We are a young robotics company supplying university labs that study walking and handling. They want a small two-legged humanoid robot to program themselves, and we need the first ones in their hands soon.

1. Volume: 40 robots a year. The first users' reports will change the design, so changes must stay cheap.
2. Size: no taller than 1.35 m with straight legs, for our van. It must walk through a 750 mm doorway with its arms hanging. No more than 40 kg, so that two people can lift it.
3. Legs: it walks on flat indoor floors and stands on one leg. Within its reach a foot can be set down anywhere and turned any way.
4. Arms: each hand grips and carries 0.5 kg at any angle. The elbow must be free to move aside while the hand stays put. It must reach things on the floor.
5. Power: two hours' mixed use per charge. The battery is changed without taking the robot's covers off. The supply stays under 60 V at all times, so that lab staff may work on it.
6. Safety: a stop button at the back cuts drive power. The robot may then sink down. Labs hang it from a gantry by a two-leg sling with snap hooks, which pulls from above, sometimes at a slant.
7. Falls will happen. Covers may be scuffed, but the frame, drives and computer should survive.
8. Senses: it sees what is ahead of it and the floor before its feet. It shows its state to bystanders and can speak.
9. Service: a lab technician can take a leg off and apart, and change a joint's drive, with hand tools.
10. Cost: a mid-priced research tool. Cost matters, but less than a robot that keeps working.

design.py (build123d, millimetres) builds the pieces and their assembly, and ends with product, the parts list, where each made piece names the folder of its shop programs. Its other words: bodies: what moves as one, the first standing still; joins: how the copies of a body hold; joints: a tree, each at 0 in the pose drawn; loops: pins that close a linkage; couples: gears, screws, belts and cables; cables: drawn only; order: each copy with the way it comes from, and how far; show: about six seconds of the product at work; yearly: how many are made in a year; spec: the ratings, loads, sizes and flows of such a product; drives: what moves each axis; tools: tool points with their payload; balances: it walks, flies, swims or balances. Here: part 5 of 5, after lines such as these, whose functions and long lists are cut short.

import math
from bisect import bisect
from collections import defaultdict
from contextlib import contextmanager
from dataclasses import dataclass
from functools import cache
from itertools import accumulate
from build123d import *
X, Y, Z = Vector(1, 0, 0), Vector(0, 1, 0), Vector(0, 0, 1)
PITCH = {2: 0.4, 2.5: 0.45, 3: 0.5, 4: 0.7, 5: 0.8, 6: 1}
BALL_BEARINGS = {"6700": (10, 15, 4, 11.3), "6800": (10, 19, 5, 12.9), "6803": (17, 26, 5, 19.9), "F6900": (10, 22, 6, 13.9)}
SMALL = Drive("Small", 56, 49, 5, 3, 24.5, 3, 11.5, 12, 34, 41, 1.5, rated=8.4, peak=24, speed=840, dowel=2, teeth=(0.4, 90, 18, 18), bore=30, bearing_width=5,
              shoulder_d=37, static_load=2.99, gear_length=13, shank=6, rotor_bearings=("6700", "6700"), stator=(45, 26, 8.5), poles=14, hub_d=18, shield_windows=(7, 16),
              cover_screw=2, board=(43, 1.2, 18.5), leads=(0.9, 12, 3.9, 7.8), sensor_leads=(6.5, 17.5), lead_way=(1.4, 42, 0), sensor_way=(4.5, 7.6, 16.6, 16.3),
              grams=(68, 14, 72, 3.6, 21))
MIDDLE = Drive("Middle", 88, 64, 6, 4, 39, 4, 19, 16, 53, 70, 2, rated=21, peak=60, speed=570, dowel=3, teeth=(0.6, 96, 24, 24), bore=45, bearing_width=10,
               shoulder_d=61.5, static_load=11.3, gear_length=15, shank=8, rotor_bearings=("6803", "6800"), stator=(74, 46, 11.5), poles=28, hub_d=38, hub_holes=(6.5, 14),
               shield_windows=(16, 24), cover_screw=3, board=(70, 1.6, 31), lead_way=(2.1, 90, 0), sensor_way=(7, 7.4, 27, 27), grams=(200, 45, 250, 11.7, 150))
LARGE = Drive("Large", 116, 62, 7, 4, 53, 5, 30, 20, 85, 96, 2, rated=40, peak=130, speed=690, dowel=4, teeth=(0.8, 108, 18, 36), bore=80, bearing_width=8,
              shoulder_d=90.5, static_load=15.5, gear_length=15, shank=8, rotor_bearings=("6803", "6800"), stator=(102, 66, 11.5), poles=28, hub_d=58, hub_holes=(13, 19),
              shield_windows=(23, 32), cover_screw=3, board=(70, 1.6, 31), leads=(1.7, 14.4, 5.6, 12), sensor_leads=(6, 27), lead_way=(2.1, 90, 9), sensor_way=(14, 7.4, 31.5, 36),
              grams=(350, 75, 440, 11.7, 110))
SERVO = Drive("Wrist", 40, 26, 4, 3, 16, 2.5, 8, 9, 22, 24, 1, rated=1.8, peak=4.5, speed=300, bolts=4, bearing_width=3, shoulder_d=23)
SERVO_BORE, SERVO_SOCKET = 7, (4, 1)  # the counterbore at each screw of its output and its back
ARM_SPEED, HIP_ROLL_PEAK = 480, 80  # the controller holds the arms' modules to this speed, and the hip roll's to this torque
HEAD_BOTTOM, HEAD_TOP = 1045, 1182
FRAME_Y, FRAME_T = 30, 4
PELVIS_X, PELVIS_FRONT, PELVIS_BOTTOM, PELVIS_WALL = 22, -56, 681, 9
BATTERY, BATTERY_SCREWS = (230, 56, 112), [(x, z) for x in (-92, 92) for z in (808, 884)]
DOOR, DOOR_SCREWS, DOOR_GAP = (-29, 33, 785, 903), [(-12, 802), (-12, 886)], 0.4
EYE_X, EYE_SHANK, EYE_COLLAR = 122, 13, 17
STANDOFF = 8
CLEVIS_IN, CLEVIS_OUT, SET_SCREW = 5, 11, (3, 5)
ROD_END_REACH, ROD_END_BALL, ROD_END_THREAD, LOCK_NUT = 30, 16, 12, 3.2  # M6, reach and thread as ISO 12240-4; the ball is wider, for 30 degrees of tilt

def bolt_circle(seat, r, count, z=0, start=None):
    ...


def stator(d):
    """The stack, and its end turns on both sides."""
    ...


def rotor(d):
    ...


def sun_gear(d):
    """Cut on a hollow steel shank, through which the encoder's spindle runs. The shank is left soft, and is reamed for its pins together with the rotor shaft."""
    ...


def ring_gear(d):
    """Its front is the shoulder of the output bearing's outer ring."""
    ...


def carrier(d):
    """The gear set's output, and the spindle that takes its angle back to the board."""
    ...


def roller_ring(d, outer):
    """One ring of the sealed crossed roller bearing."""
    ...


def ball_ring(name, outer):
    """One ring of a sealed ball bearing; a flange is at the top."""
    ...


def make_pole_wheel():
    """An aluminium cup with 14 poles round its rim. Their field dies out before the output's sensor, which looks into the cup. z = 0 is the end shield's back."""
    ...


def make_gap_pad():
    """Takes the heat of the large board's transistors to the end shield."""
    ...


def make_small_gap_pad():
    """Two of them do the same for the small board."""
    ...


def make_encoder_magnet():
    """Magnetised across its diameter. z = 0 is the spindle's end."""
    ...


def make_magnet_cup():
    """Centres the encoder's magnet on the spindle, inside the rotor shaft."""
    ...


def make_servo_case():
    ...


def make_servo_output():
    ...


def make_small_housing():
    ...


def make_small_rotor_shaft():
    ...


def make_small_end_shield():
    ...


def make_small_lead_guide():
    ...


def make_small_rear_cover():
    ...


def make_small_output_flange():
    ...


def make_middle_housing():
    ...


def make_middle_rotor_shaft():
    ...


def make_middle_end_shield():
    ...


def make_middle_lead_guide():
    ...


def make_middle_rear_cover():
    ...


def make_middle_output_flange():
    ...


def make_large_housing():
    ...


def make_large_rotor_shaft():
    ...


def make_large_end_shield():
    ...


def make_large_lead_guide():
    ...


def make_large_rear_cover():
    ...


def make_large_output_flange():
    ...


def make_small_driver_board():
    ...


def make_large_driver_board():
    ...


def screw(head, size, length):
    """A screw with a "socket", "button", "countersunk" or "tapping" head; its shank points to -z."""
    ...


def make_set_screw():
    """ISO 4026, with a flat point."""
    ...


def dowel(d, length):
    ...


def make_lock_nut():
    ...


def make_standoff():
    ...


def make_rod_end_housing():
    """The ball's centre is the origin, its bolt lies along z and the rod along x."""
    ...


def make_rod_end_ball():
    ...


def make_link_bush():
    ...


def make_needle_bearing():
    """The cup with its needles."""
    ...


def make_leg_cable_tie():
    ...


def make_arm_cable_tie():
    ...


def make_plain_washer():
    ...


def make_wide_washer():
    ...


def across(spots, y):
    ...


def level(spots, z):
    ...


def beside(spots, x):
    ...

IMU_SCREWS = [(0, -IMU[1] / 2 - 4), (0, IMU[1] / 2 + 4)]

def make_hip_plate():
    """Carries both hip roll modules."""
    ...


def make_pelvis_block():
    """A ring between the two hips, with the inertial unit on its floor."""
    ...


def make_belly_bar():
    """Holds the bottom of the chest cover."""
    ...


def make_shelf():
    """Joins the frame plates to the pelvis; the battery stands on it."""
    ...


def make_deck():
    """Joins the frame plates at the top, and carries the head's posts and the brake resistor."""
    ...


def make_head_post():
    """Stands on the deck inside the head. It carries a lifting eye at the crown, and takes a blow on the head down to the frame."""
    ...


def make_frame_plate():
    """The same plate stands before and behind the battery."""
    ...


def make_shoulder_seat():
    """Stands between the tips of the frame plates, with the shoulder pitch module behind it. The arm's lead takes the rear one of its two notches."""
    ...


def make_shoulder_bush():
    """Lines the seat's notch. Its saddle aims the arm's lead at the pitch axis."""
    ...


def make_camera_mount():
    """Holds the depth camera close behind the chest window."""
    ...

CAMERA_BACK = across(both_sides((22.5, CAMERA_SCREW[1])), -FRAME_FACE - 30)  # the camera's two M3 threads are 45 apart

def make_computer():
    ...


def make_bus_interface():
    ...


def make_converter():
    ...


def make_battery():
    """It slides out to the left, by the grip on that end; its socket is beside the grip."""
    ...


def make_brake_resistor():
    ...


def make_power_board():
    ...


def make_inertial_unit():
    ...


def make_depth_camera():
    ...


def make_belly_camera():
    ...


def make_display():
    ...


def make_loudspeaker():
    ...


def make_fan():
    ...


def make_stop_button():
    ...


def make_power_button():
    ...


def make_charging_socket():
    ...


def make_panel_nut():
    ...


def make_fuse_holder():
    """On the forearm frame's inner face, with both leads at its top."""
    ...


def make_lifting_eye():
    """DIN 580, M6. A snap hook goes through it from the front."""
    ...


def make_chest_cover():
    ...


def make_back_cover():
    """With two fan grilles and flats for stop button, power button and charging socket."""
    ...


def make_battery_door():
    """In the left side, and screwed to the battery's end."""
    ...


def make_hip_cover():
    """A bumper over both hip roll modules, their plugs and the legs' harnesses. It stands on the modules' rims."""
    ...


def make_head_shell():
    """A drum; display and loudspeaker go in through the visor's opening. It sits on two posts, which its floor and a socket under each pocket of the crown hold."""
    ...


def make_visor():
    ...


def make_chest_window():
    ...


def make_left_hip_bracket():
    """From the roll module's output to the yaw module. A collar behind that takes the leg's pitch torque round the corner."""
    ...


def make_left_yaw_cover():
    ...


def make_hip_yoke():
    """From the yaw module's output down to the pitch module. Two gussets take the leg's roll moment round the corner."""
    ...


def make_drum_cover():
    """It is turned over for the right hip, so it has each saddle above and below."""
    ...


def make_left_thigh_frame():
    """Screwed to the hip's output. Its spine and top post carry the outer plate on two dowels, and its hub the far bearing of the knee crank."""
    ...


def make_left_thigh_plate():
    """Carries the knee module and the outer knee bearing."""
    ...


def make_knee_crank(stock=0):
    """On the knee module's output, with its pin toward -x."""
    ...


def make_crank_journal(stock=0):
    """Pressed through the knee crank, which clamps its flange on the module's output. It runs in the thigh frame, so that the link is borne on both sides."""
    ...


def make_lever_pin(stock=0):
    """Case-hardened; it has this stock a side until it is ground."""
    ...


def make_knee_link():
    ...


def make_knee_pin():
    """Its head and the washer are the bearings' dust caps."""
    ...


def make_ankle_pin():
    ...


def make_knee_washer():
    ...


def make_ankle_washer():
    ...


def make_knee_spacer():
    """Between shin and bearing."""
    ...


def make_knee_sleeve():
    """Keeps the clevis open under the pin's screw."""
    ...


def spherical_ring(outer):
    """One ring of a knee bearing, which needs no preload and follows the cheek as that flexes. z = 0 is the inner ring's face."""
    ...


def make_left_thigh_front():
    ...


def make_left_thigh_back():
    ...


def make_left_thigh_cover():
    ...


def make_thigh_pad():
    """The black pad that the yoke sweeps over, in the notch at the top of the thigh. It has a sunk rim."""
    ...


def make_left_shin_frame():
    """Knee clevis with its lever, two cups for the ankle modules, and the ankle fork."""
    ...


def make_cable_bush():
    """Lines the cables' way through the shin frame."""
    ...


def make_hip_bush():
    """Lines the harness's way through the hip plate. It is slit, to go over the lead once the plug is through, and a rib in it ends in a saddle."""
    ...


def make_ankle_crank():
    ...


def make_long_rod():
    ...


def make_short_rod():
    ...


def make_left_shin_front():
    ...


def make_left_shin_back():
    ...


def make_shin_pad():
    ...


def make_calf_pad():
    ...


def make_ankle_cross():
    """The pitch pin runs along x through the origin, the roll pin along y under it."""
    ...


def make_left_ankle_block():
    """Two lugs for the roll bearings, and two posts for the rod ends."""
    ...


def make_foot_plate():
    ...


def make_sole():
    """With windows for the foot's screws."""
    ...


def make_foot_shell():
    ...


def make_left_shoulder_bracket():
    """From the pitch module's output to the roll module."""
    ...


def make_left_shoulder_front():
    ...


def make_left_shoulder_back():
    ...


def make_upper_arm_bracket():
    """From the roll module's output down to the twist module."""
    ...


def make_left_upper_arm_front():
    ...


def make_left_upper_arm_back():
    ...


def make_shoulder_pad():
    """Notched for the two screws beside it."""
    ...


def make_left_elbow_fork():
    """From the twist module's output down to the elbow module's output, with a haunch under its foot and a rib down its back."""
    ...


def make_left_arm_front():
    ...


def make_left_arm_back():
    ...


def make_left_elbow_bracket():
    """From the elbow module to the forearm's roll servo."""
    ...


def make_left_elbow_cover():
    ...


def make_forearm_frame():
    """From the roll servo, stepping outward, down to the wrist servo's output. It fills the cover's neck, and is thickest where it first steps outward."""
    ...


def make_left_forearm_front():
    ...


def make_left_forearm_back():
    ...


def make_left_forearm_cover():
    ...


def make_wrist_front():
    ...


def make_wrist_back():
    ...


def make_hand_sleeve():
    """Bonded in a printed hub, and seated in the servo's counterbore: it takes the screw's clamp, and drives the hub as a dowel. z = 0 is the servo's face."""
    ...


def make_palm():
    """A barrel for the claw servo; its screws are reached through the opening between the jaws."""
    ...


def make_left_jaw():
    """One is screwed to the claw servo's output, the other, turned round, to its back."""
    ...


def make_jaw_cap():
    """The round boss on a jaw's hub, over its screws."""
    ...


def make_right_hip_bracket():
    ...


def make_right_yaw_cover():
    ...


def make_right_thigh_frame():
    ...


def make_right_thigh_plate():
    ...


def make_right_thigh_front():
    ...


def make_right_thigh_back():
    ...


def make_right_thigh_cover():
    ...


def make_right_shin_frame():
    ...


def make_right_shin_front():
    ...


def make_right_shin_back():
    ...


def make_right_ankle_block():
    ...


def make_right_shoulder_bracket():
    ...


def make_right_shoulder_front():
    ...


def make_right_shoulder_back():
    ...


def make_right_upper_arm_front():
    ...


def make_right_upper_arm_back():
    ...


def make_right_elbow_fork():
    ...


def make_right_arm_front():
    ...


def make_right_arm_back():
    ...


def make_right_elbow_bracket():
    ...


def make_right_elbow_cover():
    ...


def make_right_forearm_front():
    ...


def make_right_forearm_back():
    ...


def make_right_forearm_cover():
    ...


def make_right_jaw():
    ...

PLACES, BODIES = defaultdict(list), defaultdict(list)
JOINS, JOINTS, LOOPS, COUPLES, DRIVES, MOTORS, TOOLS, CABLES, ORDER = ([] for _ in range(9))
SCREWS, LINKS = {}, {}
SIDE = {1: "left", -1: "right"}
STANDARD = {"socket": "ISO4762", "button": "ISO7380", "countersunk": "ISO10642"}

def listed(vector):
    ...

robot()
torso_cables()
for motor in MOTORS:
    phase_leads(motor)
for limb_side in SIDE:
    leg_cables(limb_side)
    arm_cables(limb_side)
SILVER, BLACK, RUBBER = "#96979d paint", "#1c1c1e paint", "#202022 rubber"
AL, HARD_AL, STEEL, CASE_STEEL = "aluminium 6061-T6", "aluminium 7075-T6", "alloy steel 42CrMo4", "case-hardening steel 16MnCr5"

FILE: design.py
MADE = {
    (AL, "black anodised aluminium"): [f"{d.name} {part}" for d in (SMALL, MIDDLE, LARGE) for part in ("housing", "end shield", "rear cover")],
    (HARD_AL, "aluminium"): [f"{d.name} {part}" for d in (SMALL, MIDDLE, LARGE) for part in ("rotor shaft", "output flange")]
    + ["Hip plate", "Left hip bracket", "Hip yoke", "Left thigh frame", "Left thigh plate", "Knee link", "Left shoulder bracket", "Upper arm bracket", "Left elbow fork", "Left elbow bracket",
       "Forearm frame"],
    (HARD_AL, "#3a3b3f anodised aluminium"): ["Left shin frame", "Ankle crank", "Ankle cross", "Left ankle block"],
    (AL, "aluminium"): ["Pelvis block", "Belly bar", "Shelf", "Deck", "Head post", "Frame plate", "Shoulder seat", "Magnet cup"],
    (AL, "#1c1c1e anodised aluminium"): ["Foot plate"],
    (STEEL, "blackened steel"): ["Knee crank", "Long rod", "Short rod"],
    ("stainless steel 303", "stainless steel"): ["Knee pin", "Ankle pin", "Knee washer", "Ankle washer", "Knee spacer", "Knee sleeve", "Hand sleeve"],
    (CASE_STEEL, "steel"): ["Crank journal", "Lever pin"],
    ("PA12", SILVER): ["Head shell", "Chest cover", "Back cover", "Battery door", "Left elbow cover", "Left thigh cover", "Left forearm cover"]
    + [f"Left {link} {side}" for link in ("thigh", "shin", "shoulder", "upper arm", "arm", "forearm") for side in ("front", "back")],
    ("PA12", BLACK): ["Left yaw cover", "Hip cover", "Drum cover", "Thigh pad", "Foot shell", "Wrist front", "Wrist back", "Palm", "Left jaw", "Jaw cap"],
    ("PA12", "grey plastic"): ["Camera mount", "Cable bush", "Hip bush", "Shoulder bush"] + [f"{d.name} lead guide" for d in (SMALL, MIDDLE, LARGE)],
    ("acrylic", "#08090a plastic"): ["Visor", "Chest window"],
    ("rubber NR", RUBBER): ["Sole", "Shin pad", "Calf pad", "Shoulder pad"],
    ("FR4", "green"): ["Small driver board", "Large driver board", "Power board"],
}


def thread(size, spots, into, depth, male=False, pitch=None):
    return [{"male": male, "d": size, "pitch": pitch or PITCH[size], "from": listed(Vector(p)), "to": listed(Vector(p) + into * depth)} for p in spots]


def unit(name, material, finish, grams, threads=None):
    return {"bought": name, "material": material, "finish": finish, "grams": round(grams, 1)} | ({"threads": threads} if threads else {})


def bought_pieces():
    origin, servo = [(0, 0, 0)], "geared servo actuator 40 x 26, hollow shaft of 7, 48 V 1.5 A, 100:1, 1.8 N m, with driver and two encoders"
    sunk = SERVO_SOCKET[1]
    panel_thread = thread(16, origin, -Z, 14, True, 1)
    pieces = {name: {"bought": f"TAPPING {size}x{length}" if head == "tapping" else f"{STANDARD[head]} M{size}x{length}"} for name, (head, size, length) in SCREWS.items()}
    for d in (SMALL, MIDDLE, LARGE):
        motor = (f"frameless brushless motor {d.stator[0]} x {d.stator[2]} stack, {d.poles} poles, with thermistor, 48 V, "
                 f"{d.rated / d.ratio / 0.92:.2f} N m rated, {d.peak / d.ratio / 0.92:.2f} N m peak")
        gears = f"planetary gearbox set {d.nose_d} x {d.gear_length}, two stages of module {d.teeth[0]}, case-hardened, {d.ratio}:1, with sun shank and encoder spindle"
        rollers = f"crossed roller bearing {d.bore} x {d.nose_d} x {d.bearing_width}, full complement, {d.static_load} kN static"
        coils, magnets, gear_set, sun, bearing = d.grams
        pieces |= {
            f"{d.name} stator": unit(motor, "copper", "copper", coils),
            f"{d.name} rotor": unit(motor, "steel", "nickel", magnets),
            f"{d.name} ring gear": unit(gears, "steel", "blackened steel", 0.3 * gear_set),
            f"{d.name} sun gear": unit(gears, "steel", "steel", sun),
            f"{d.name} sun pin": {"bought": "ISO2338 {:g}x{:g}".format(*d.sun_pin)},
            f"{d.name} carrier": unit(gears, "steel", "steel", 0.68 * gear_set, thread(d.out_screw, bolt_circle(Plane.XY, d.out_r, d.bolts, d.proud), -Z, d.thread)),
            f"{d.name} roller outer ring": unit(rollers, "bearing steel", "steel", 0.55 * bearing),
            f"{d.name} roller inner ring": unit(rollers, "bearing steel", "steel", 0.45 * bearing),
            f"{d.name} dowel": {"bought": f"ISO2338 {d.dowel}x{2 * d.ring}"},
        }
    for name, (bore, outside, width, _) in BALL_BEARINGS.items():
        grams = 0.0046 * width * (outside**2 - bore**2)
        for ring, share in (("outer", 0.7), ("inner", 0.3)):
            named = unit(f"{'flanged ' * name.startswith('F')}ball bearing {name}ZZ {bore} x {outside} x {width}", "bearing steel", "steel", share * grams)
            pieces[f"Bearing {name} {ring} ring"] = {"bought": f"BEARING {name}"} if name.startswith("68") else named
    knee_bearing = "spherical plain bearing GE15UK 15 x 26 x 12, PTFE-lined, 44 kN static"
    return pieces | {
        "Bearing GE15 outer ring": unit(knee_bearing, "bearing steel", "steel", 13),
        "Bearing GE15 inner ring": unit(knee_bearing, "bearing steel", "chrome", 14),
        "Needle bearing": unit("drawn cup needle roller bearing HK2210 22 x 28 x 10, 10.5 kN static", "bearing steel", "steel", 13),
        "Pole wheel": unit("encoder pole wheel 20 x 8, 14 poles, NdFeB ring on an aluminium hub", "magnet", "nickel", 3.4),
        "Gap pad": unit("thermal gap pad 26 x 8 x 3, 5 W/m K, self-adhesive", "silicone", "grey rubber", 1.8),
        "Small gap pad": unit("thermal gap pad 10 x 8 x 3, 5 W/m K, self-adhesive", "silicone", "grey rubber", 0.7),
        "Set screw": {"bought": "ISO4026 M{}x{}".format(*SET_SCREW)},
        "Encoder magnet": unit("encoder magnet 4 x 2, NdFeB N42SH, diametrically magnetised", "magnet", "nickel", 0.2),
        "Fuse holder": unit("in-line fuse holder with mini blade fuse, 58 V 5 A, self-adhesive", "PA6", "black plastic", 6),
        **{f"{limb} cable tie": unit("cable tie 100 x 2.5, black nylon, 80 N", "PA6", "black plastic", 0.1) | {"flexible": True} for limb in ("Leg", "Arm")},
        "Plain washer": {"bought": "ISO7089 M4"},
        "Servo case": unit(servo, "aluminium", "black anodised aluminium", 88, thread(SERVO.screw, bolt_circle(Plane.XY, SERVO.mount_r, SERVO.bolts), -Z, 7)
                           + thread(SERVO.out_screw, bolt_circle(Plane.XY, SERVO.out_r, SERVO.bolts, sunk - SERVO.length), Z, 7 - sunk)),
        "Servo output": unit(servo, "steel", "steel", 22, thread(SERVO.out_screw, bolt_circle(Plane.XY, SERVO.out_r, SERVO.bolts, SERVO.face - sunk), -Z, 7 - sunk)),
        "Rod end housing": unit("rod end M6 female, high misalignment, 30 degrees", "steel", "zinc steel", 19, thread(6, [(ROD_END_REACH, 0, 0)], -X, ROD_END_THREAD + 1)),
        "Rod end ball": unit("rod end M6 female, high misalignment, 30 degrees", "bearing steel", "chrome", 12),
        "Lock nut": {"bought": "ISO4035 M6"},
        "Link bush": unit("PTFE-lined wrapped steel plain bearing 12 x 14 x 8", "bronze", "bronze", 3),
        "Wide washer": unit("wide washer DIN 9021 M5", "steel", "zinc steel", 1.5),
        "Standoff": unit("hexagon standoff M3 x 8, female, with a stud of 4", "brass", "brass", 1.5, thread(3, origin, -Z, FRAME_T, True) + thread(3, [(0, 0, STANDOFF)], -Z, 6)),
        "Lifting eye": unit("eye bolt DIN 580 M6, 70 kg", "steel", "zinc steel", 30, thread(6, origin, -Z, EYE_SHANK, True)),
        "Battery": unit("cased lithium-ion battery pack 13S2P 48 V 10 Ah, 60 A, with protection board, fuse, thermistor and XT60 socket", "ABS", "#26282c plastic", 2200,
                        thread(4, across(BATTERY_SCREWS, FRAME_Y), -Y, 8) + thread(3, beside(DOOR_SCREWS, BATTERY[0] / 2), -X, 6)),
        "Brake resistor": unit("wirewound resistor in an aluminium case, 4.7 ohm 50 W", "aluminium", "#c8a030 anodised aluminium", 32),
        "Computer": unit("embedded computer with AI module, radio, audio amplifier and heat sink, 19 V 45 W", "aluminium", "#34363a paint", 520),
        "Bus interface": unit("USB to CAN interface, four channels, 5 V 1 W", "aluminium", "#34363a paint", 90),
        "Converter": unit("DC converter 48 V to 24 V 1 A and 19 V 5 A", "aluminium", "aluminium", 220),
        "Inertial unit": unit("nine-axis inertial sensor, 5 V 0.3 W", "aluminium", "#b03028 paint", 25, thread(3, level(IMU_SCREWS, PELVIS_BOTTOM + PELVIS_WALL), Z, 6)),
        "Depth camera": unit("stereo depth camera 90 x 25 x 25, USB 5 V 3 W", "aluminium", "#18181a paint", 72, thread(3, CAMERA_BACK, -Y, 4)),
        "Belly camera": unit("stereo camera module 70 x 12, USB 5 V 1.5 W", "ABS", "#101012 plastic", 18),
        "Display": unit("6.5 inch display, 5 V 3 W", "glass", "#101012 plastic", 130),
        "Loudspeaker": unit("loudspeaker 40 mm, 4 ohm 3 W", "steel", "black plastic", 25),
        "Fan": unit("fan 50 x 50 x 10, 24 V 1.5 W", "PBT", "black plastic", 18),
        "Stop button": unit("emergency stop switch 16 mm, latching, two break contacts, 125 V 1 A", "PA6", "#c0281e plastic", 20, panel_thread),
        "Power button": unit("push switch 16 mm, latching, 60 V 1 A", "stainless steel", "stainless steel", 15, panel_thread),
        "Charging socket": unit("charging socket GX16, two poles, 60 V 5 A", "zinc", "nickel", 15, panel_thread),
        "Panel nut": unit("panel nut M16 x 1", "brass", "nickel", 3, thread(16, origin, Z, 3, pitch=1)),
    }


def made_pieces():
    pieces = {}
    for (material, finish), names in MADE.items():
        for name in names + ["Right" + name[4:] for name in names if name.startswith("Left ")]:
            pieces[name] = {"folder": name.lower().replace(" ", "_"), "material": material, "finish": finish}
    return pieces


def copies(name, shape):
    return [shape.moved(place) for place in PLACES[name]]


def both(**moves):
    return {f"{side} {joint.replace('_', ' ')}": angle for side in SIDE.values() for joint, angle in moves.items()}


def one(side, **moves):
    return {f"{side} {joint.replace('_', ' ')}": angle for joint, angle in moves.items()}


SHOW = [
    {"move": both(shoulder_pitch=45, shoulder_roll=12, elbow=65, claw=55, wrist_pitch=15), "seconds": 1.2},
    {"move": both(claw=0, forearm_roll=60, arm_twist=25, hand_roll=30), "seconds": 0.8},
    {"move": one("left", hip_pitch=45, knee=70, ankle_pitch=20, hip_roll=8, hip_yaw=12, ankle_roll=8, shoulder_pitch=-20) | one("right", shoulder_pitch=70), "seconds": 1},
    {"move": one("left", hip_pitch=0, knee=0, ankle_pitch=0, hip_roll=0, hip_yaw=0, ankle_roll=0), "seconds": 0.8},
    {"move": one("right", hip_pitch=45, knee=70, ankle_pitch=20, hip_roll=8, hip_yaw=12, ankle_roll=8, shoulder_pitch=-20) | one("left", shoulder_pitch=70), "seconds": 1},
    {"move": one("right", hip_pitch=0, knee=0, ankle_pitch=0, hip_roll=0, hip_yaw=0, ankle_roll=0) | one("left", shoulder_pitch=10, shoulder_roll=95, arm_twist=80, claw=55), "seconds": 1},
    {"move": both(shoulder_pitch=0, shoulder_roll=0, arm_twist=0, elbow=0, forearm_roll=0, wrist_pitch=0, hand_roll=0, claw=0), "seconds": 1.2},
]

LOADS = [{"on": "Lifting eye-1", "newtons": 330, "way": [0, 0, 1]},
         *({"joint": f"left {joint}", "newton_metres": peak} for joint, peak in (("hip roll", HIP_ROLL_PEAK), ("hip pitch", LARGE.peak), ("shoulder pitch", SMALL.peak)))]

if __name__ == "__main__":
    assembly = Compound(children=[
        *copies("Small housing", make_small_housing()),  # Small housing
        *copies("Small end shield", make_small_end_shield()),  # Small end shield

        *copies("Small rear cover", make_small_rear_cover()),  # Small rear cover
        *copies("Middle housing", make_middle_housing()),  # Middle housing
        *copies("Middle end shield", make_middle_end_shield()),  # Middle end shield
        *copies("Middle rear cover", make_middle_rear_cover()),  # Middle rear cover
        *copies("Large housing", make_large_housing()),  # Large housing
        *copies("Large end shield", make_large_end_shield()),  # Large end shield
        *copies("Large rear cover", make_large_rear_cover()),  # Large rear cover
        *copies("Small rotor shaft", make_small_rotor_shaft()),  # Small rotor shaft
        *copies("Small output flange", make_small_output_flange()),  # Small output flange
        *copies("Middle rotor shaft", make_middle_rotor_shaft()),  # Middle rotor shaft
        *copies("Middle output flange", make_middle_output_flange()),  # Middle output flange
        *copies("Large rotor shaft", make_large_rotor_shaft()),  # Large rotor shaft
        *copies("Large output flange", make_large_output_flange()),  # Large output flange
        *copies("Hip plate", make_hip_plate()),  # Hip plate
        *copies("Left hip bracket", make_left_hip_bracket()),  # Left hip bracket
        *copies("Hip yoke", make_hip_yoke()),  # Hip yoke
        *copies("Left thigh frame", make_left_thigh_frame()),  # Left thigh frame
        *copies("Left thigh plate", make_left_thigh_plate()),  # Left thigh plate
        *copies("Knee link", make_knee_link()),  # Knee link
        *copies("Left shoulder bracket", make_left_shoulder_bracket()),  # Left shoulder bracket
        *copies("Upper arm bracket", make_upper_arm_bracket()),  # Upper arm bracket
        *copies("Left elbow fork", make_left_elbow_fork()),  # Left elbow fork
        *copies("Left elbow bracket", make_left_elbow_bracket()),  # Left elbow bracket
        *copies("Forearm frame", make_forearm_frame()),  # Forearm frame
        *copies("Right hip bracket", make_right_hip_bracket()),  # Right hip bracket
        *copies("Right thigh frame", make_right_thigh_frame()),  # Right thigh frame
        *copies("Right thigh plate", make_right_thigh_plate()),  # Right thigh plate
        *copies("Right shoulder bracket", make_right_shoulder_bracket()),  # Right shoulder bracket
        *copies("Right elbow fork", make_right_elbow_fork()),  # Right elbow fork
        *copies("Right elbow bracket", make_right_elbow_bracket()),  # Right elbow bracket
        *copies("Left shin frame", make_left_shin_frame()),  # Left shin frame
        *copies("Ankle crank", make_ankle_crank()),  # Ankle crank
        *copies("Ankle cross", make_ankle_cross()),  # Ankle cross
        *copies("Left ankle block", make_left_ankle_block()),  # Left ankle block
        *copies("Right shin frame", make_right_shin_frame()),  # Right shin frame
        *copies("Right ankle block", make_right_ankle_block()),  # Right ankle block
        *copies("Pelvis block", make_pelvis_block()),  # Pelvis block
        *copies("Belly bar", make_belly_bar()),  # Belly bar
        *copies("Shelf", make_shelf()),  # Shelf
        *copies("Deck", make_deck()),  # Deck
        *copies("Head post", make_head_post()),  # Head post
        *copies("Frame plate", make_frame_plate()),  # Frame plate
        *copies("Shoulder seat", make_shoulder_seat()),  # Shoulder seat
        *copies("Magnet cup", make_magnet_cup()),  # Magnet cup
        *copies("Foot plate", make_foot_plate()),  # Foot plate
        *copies("Knee crank", make_knee_crank()),  # Knee crank
        *copies("Long rod", make_long_rod()),  # Long rod
        *copies("Short rod", make_short_rod()),  # Short rod
        *copies("Knee pin", make_knee_pin()),  # Knee pin
        *copies("Ankle pin", make_ankle_pin()),  # Ankle pin
        *copies("Knee washer", make_knee_washer()),  # Knee washer
        *copies("Ankle washer", make_ankle_washer()),  # Ankle washer
        *copies("Knee spacer", make_knee_spacer()),  # Knee spacer
        *copies("Knee sleeve", make_knee_sleeve()),  # Knee sleeve
        *copies("Hand sleeve", make_hand_sleeve()),  # Hand sleeve
        *copies("Crank journal", make_crank_journal()),  # Crank journal
        *copies("Lever pin", make_lever_pin()),  # Lever pin
        *copies("Head shell", make_head_shell()),  # Head shell
        *copies("Chest cover", make_chest_cover()),  # Chest cover
        *copies("Back cover", make_back_cover()),  # Back cover
        *copies("Battery door", make_battery_door()),  # Battery door
        *copies("Left elbow cover", make_left_elbow_cover()),  # Left elbow cover
        *copies("Left thigh cover", make_left_thigh_cover()),  # Left thigh cover
        *copies("Left forearm cover", make_left_forearm_cover()),  # Left forearm cover
        *copies("Left thigh front", make_left_thigh_front()),  # Left thigh front
        *copies("Left thigh back", make_left_thigh_back()),  # Left thigh back
        *copies("Left shin front", make_left_shin_front()),  # Left shin front
        *copies("Left shin back", make_left_shin_back()),  # Left shin back
        *copies("Left shoulder front", make_left_shoulder_front()),  # Left shoulder front
        *copies("Left shoulder back", make_left_shoulder_back()),  # Left shoulder back
        *copies("Left upper arm front", make_left_upper_arm_front()),  # Left upper arm front
        *copies("Left upper arm back", make_left_upper_arm_back()),  # Left upper arm back
        *copies("Left arm front", make_left_arm_front()),  # Left arm front
        *copies("Left arm back", make_left_arm_back()),  # Left arm back
        *copies("Left forearm front", make_left_forearm_front()),  # Left forearm front
        *copies("Left forearm back", make_left_forearm_back()),  # Left forearm back
        *copies("Right elbow cover", make_right_elbow_cover()),  # Right elbow cover
        *copies("Right thigh cover", make_right_thigh_cover()),  # Right thigh cover
        *copies("Right forearm cover", make_right_forearm_cover()),  # Right forearm cover
        *copies("Right thigh front", make_right_thigh_front()),  # Right thigh front
        *copies("Right thigh back", make_right_thigh_back()),  # Right thigh back
        *copies("Right shin front", make_right_shin_front()),  # Right shin front
        *copies("Right shin back", make_right_shin_back()),  # Right shin back
        *copies("Right shoulder front", make_right_shoulder_front()),  # Right shoulder front
        *copies("Right shoulder back", make_right_shoulder_back()),  # Right shoulder back
        *copies("Right upper arm front", make_right_upper_arm_front()),  # Right upper arm front
        *copies("Right upper arm back", make_right_upper_arm_back()),  # Right upper arm back
        *copies("Right arm front", make_right_arm_front()),  # Right arm front
        *copies("Right arm back", make_right_arm_back()),  # Right arm back
        *copies("Right forearm front", make_right_forearm_front()),  # Right forearm front
        *copies("Right forearm back", make_right_forearm_back()),  # Right forearm back
        *copies("Left yaw cover", make_left_yaw_cover()),  # Left yaw cover
        *copies("Hip cover", make_hip_cover()),  # Hip cover
        *copies("Drum cover", make_drum_cover()),  # Drum cover
        *copies("Thigh pad", make_thigh_pad()),  # Thigh pad
        *copies("Foot shell", make_foot_shell()),  # Foot shell
        *copies("Wrist front", make_wrist_front()),  # Wrist front
        *copies("Wrist back", make_wrist_back()),  # Wrist back
        *copies("Palm", make_palm()),  # Palm
        *copies("Left jaw", make_left_jaw()),  # Left jaw
        *copies("Jaw cap", make_jaw_cap()),  # Jaw cap
        *copies("Right yaw cover", make_right_yaw_cover()),  # Right yaw cover
        *copies("Right jaw", make_right_jaw()),  # Right jaw
        *copies("Camera mount", make_camera_mount()),  # Camera mount
        *copies("Cable bush", make_cable_bush()),  # Cable bush
        *copies("Hip bush", make_hip_bush()),  # Hip bush
        *copies("Shoulder bush", make_shoulder_bush()),  # Shoulder bush
        *copies("Leg cable tie", make_leg_cable_tie()),  # Leg cable tie
        *copies("Arm cable tie", make_arm_cable_tie()),  # Arm cable tie
        *copies("Small lead guide", make_small_lead_guide()),  # Small lead guide
        *copies("Middle lead guide", make_middle_lead_guide()),  # Middle lead guide
        *copies("Large lead guide", make_large_lead_guide()),  # Large lead guide
        *copies("Visor", make_visor()),  # Visor
        *copies("Chest window", make_chest_window()),  # Chest window
        *copies("Sole", make_sole()),  # Sole
        *copies("Shin pad", make_shin_pad()),  # Shin pad
        *copies("Calf pad", make_calf_pad()),  # Calf pad
        *copies("Shoulder pad", make_shoulder_pad()),  # Shoulder pad
        *copies("Small driver board", make_small_driver_board()),  # Small driver board
        *copies("Large driver board", make_large_driver_board()),  # Large driver board
        *copies("Power board", make_power_board()),  # Power board
        *copies("Small stator", stator(SMALL)),  # Small stator
        *copies("Small rotor", rotor(SMALL)),  # Small rotor
        *copies("Small ring gear", ring_gear(SMALL)),  # Small ring gear
        *copies("Small sun gear", sun_gear(SMALL)),  # Small sun gear
        *copies("Small sun pin", dowel(*SMALL.sun_pin)),  # Small sun pin
        *copies("Small carrier", carrier(SMALL)),  # Small carrier
        *copies("Small roller outer ring", roller_ring(SMALL, outer=True)),  # Small roller outer ring
        *copies("Small roller inner ring", roller_ring(SMALL, outer=False)),  # Small roller inner ring
        *copies("Small dowel", dowel(SMALL.dowel, 2 * SMALL.ring)),  # Small dowel
        *copies("Middle stator", stator(MIDDLE)),  # Middle stator
        *copies("Middle rotor", rotor(MIDDLE)),  # Middle rotor
        *copies("Middle ring gear", ring_gear(MIDDLE)),  # Middle ring gear
        *copies("Middle sun gear", sun_gear(MIDDLE)),  # Middle sun gear
        *copies("Middle sun pin", dowel(*MIDDLE.sun_pin)),  # Middle sun pin
        *copies("Middle carrier", carrier(MIDDLE)),  # Middle carrier
        *copies("Middle roller outer ring", roller_ring(MIDDLE, outer=True)),  # Middle roller outer ring
        *copies("Middle roller inner ring", roller_ring(MIDDLE, outer=False)),  # Middle roller inner ring
        *copies("Middle dowel", dowel(MIDDLE.dowel, 2 * MIDDLE.ring)),  # Middle dowel
        *copies("Large stator", stator(LARGE)),  # Large stator
        *copies("Large rotor", rotor(LARGE)),  # Large rotor
        *copies("Large ring gear", ring_gear(LARGE)),  # Large ring gear
        *copies("Large sun gear", sun_gear(LARGE)),  # Large sun gear
        *copies("Large sun pin", dowel(*LARGE.sun_pin)),  # Large sun pin
        *copies("Large carrier", carrier(LARGE)),  # Large carrier
        *copies("Large roller outer ring", roller_ring(LARGE, outer=True)),  # Large roller outer ring
        *copies("Large roller inner ring", roller_ring(LARGE, outer=False)),  # Large roller inner ring
        *copies("Large dowel", dowel(LARGE.dowel, 2 * LARGE.ring)),  # Large dowel
        *copies("Bearing 6700 outer ring", ball_ring("6700", outer=True)),  # Bearing 6700 outer ring
        *copies("Bearing 6700 inner ring", ball_ring("6700", outer=False)),  # Bearing 6700 inner ring
        *copies("Bearing 6800 outer ring", ball_ring("6800", outer=True)),  # Bearing 6800 outer ring
        *copies("Bearing 6800 inner ring", ball_ring("6800", outer=False)),  # Bearing 6800 inner ring
        *copies("Bearing 6803 outer ring", ball_ring("6803", outer=True)),  # Bearing 6803 outer ring
        *copies("Bearing 6803 inner ring", ball_ring("6803", outer=False)),  # Bearing 6803 inner ring
        *copies("Bearing F6900 outer ring", ball_ring("F6900", outer=True)),  # Bearing F6900 outer ring
        *copies("Bearing F6900 inner ring", ball_ring("F6900", outer=False)),  # Bearing F6900 inner ring
        *copies("Bearing GE15 outer ring", spherical_ring(outer=True)),  # Bearing GE15 outer ring
        *copies("Bearing GE15 inner ring", spherical_ring(outer=False)),  # Bearing GE15 inner ring
        *copies("Needle bearing", make_needle_bearing()),  # Needle bearing
        *copies("Pole wheel", make_pole_wheel()),  # Pole wheel
        *copies("Encoder magnet", make_encoder_magnet()),  # Encoder magnet
        *copies("Gap pad", make_gap_pad()),  # Gap pad
        *copies("Small gap pad", make_small_gap_pad()),  # Small gap pad
        *copies("Servo case", make_servo_case()),  # Servo case
        *copies("Servo output", make_servo_output()),  # Servo output
        *copies("Rod end housing", make_rod_end_housing()),  # Rod end housing
        *copies("Rod end ball", make_rod_end_ball()),  # Rod end ball
        *copies("Lock nut", make_lock_nut()),  # Lock nut
        *copies("Link bush", make_link_bush()),  # Link bush
        *copies("Set screw", make_set_screw()),  # Set screw
        *copies("Wide washer", make_wide_washer()),  # Wide washer
        *copies("Plain washer", make_plain_washer()),  # Plain washer
        *copies("Standoff", make_standoff()),  # Standoff
        *copies("Lifting eye", make_lifting_eye()),  # Lifting eye
        *copies("Battery", make_battery()),  # Battery
        *copies("Brake resistor", make_brake_resistor()),  # Brake resistor
        *copies("Fuse holder", make_fuse_holder()),  # Fuse holder
        *copies("Computer", make_computer()),  # Computer
        *copies("Bus interface", make_bus_interface()),  # Bus interface
        *copies("Converter", make_converter()),  # Converter
        *copies("Inertial unit", make_inertial_unit()),  # Inertial unit
        *copies("Depth camera", make_depth_camera()),  # Depth camera
        *copies("Belly camera", make_belly_camera()),  # Belly camera
        *copies("Display", make_display()),  # Display
        *copies("Loudspeaker", make_loudspeaker()),  # Loudspeaker
        *copies("Fan", make_fan()),  # Fan
        *copies("Stop button", make_stop_button()),  # Stop button
        *copies("Power button", make_power_button()),  # Power button
        *copies("Charging socket", make_charging_socket()),  # Charging socket
        *copies("Panel nut", make_panel_nut()),  # Panel nut
        *copies("Button screw M4x20", screw("button", 4, 20)),  # Button screw M4x20
        *copies("Button screw M5x10", screw("button", 5, 10)),  # Button screw M5x10
        *copies("Button screw M6x12", screw("button", 6, 12)),  # Button screw M6x12
        *copies("Button screw M6x22", screw("button", 6, 22)),  # Button screw M6x22
        *copies("Button screw M6x25", screw("button", 6, 25)),  # Button screw M6x25
        *copies("Countersunk screw M2.5x10", screw("countersunk", 2.5, 10)),  # Countersunk screw M2.5x10
        *copies("Countersunk screw M2.5x12", screw("countersunk", 2.5, 12)),  # Countersunk screw M2.5x12
        *copies("Countersunk screw M3x10", screw("countersunk", 3, 10)),  # Countersunk screw M3x10
        *copies("Countersunk screw M3x16", screw("countersunk", 3, 16)),  # Countersunk screw M3x16
        *copies("Countersunk screw M4x10", screw("countersunk", 4, 10)),  # Countersunk screw M4x10
        *copies("Countersunk screw M4x14", screw("countersunk", 4, 14)),  # Countersunk screw M4x14
        *copies("Countersunk screw M4x8", screw("countersunk", 4, 8)),  # Countersunk screw M4x8
        *copies("Countersunk screw M5x14", screw("countersunk", 5, 14)),  # Countersunk screw M5x14
        *copies("Countersunk screw M5x16", screw("countersunk", 5, 16)),  # Countersunk screw M5x16
        *copies("Countersunk screw M5x20", screw("countersunk", 5, 20)),  # Countersunk screw M5x20
        *copies("Countersunk screw M5x25", screw("countersunk", 5, 25)),  # Countersunk screw M5x25
        *copies("Socket screw M2.5x12", screw("socket", 2.5, 12)),  # Socket screw M2.5x12
        *copies("Socket screw M2.5x8", screw("socket", 2.5, 8)),  # Socket screw M2.5x8
        *copies("Socket screw M2x8", screw("socket", 2, 8)),  # Socket screw M2x8
        *copies("Socket screw M3x10", screw("socket", 3, 10)),  # Socket screw M3x10
        *copies("Socket screw M3x14", screw("socket", 3, 14)),  # Socket screw M3x14
        *copies("Socket screw M3x16", screw("socket", 3, 16)),  # Socket screw M3x16
        *copies("Socket screw M3x6", screw("socket", 3, 6)),  # Socket screw M3x6
        *copies("Socket screw M3x8", screw("socket", 3, 8)),  # Socket screw M3x8
        *copies("Socket screw M4x10", screw("socket", 4, 10)),  # Socket screw M4x10
        *copies("Socket screw M4x12", screw("socket", 4, 12)),  # Socket screw M4x12
        *copies("Socket screw M5x20", screw("socket", 5, 20)),  # Socket screw M5x20
        *copies("Socket screw M6x20", screw("socket", 6, 20)),  # Socket screw M6x20
        *copies("Tapping screw 2.2x9.5", screw("tapping", 2.2, 9.5)),  # Tapping screw 2.2x9.5
        *copies("Tapping screw 2.9x16", screw("tapping", 2.9, 16)),  # Tapping screw 2.9x16
    ])

product = {
    "name": "Bipedal humanoid research robot, 1.18 m",
    "yearly": 40,
    "pieces": made_pieces() | bought_pieces(),
    "bodies": dict(BODIES),
    "joins": JOINS,
    # A range is that of the joint alone. Arms and legs can reach each other and the torso, and the controller keeps them apart.
    "joints": JOINTS,
    "loops": LOOPS,
    "couples": COUPLES,
    "drives": DRIVES,
    "tools": TOOLS,
    "balances": True,
    "cables": CABLES,
    "order": ORDER,
    "show": SHOW,
    "spec": {"grams": 33000, "size": [None, None, HEAD_TOP], "volts": 48, "run_hours": 2, "loads": LOADS},
}
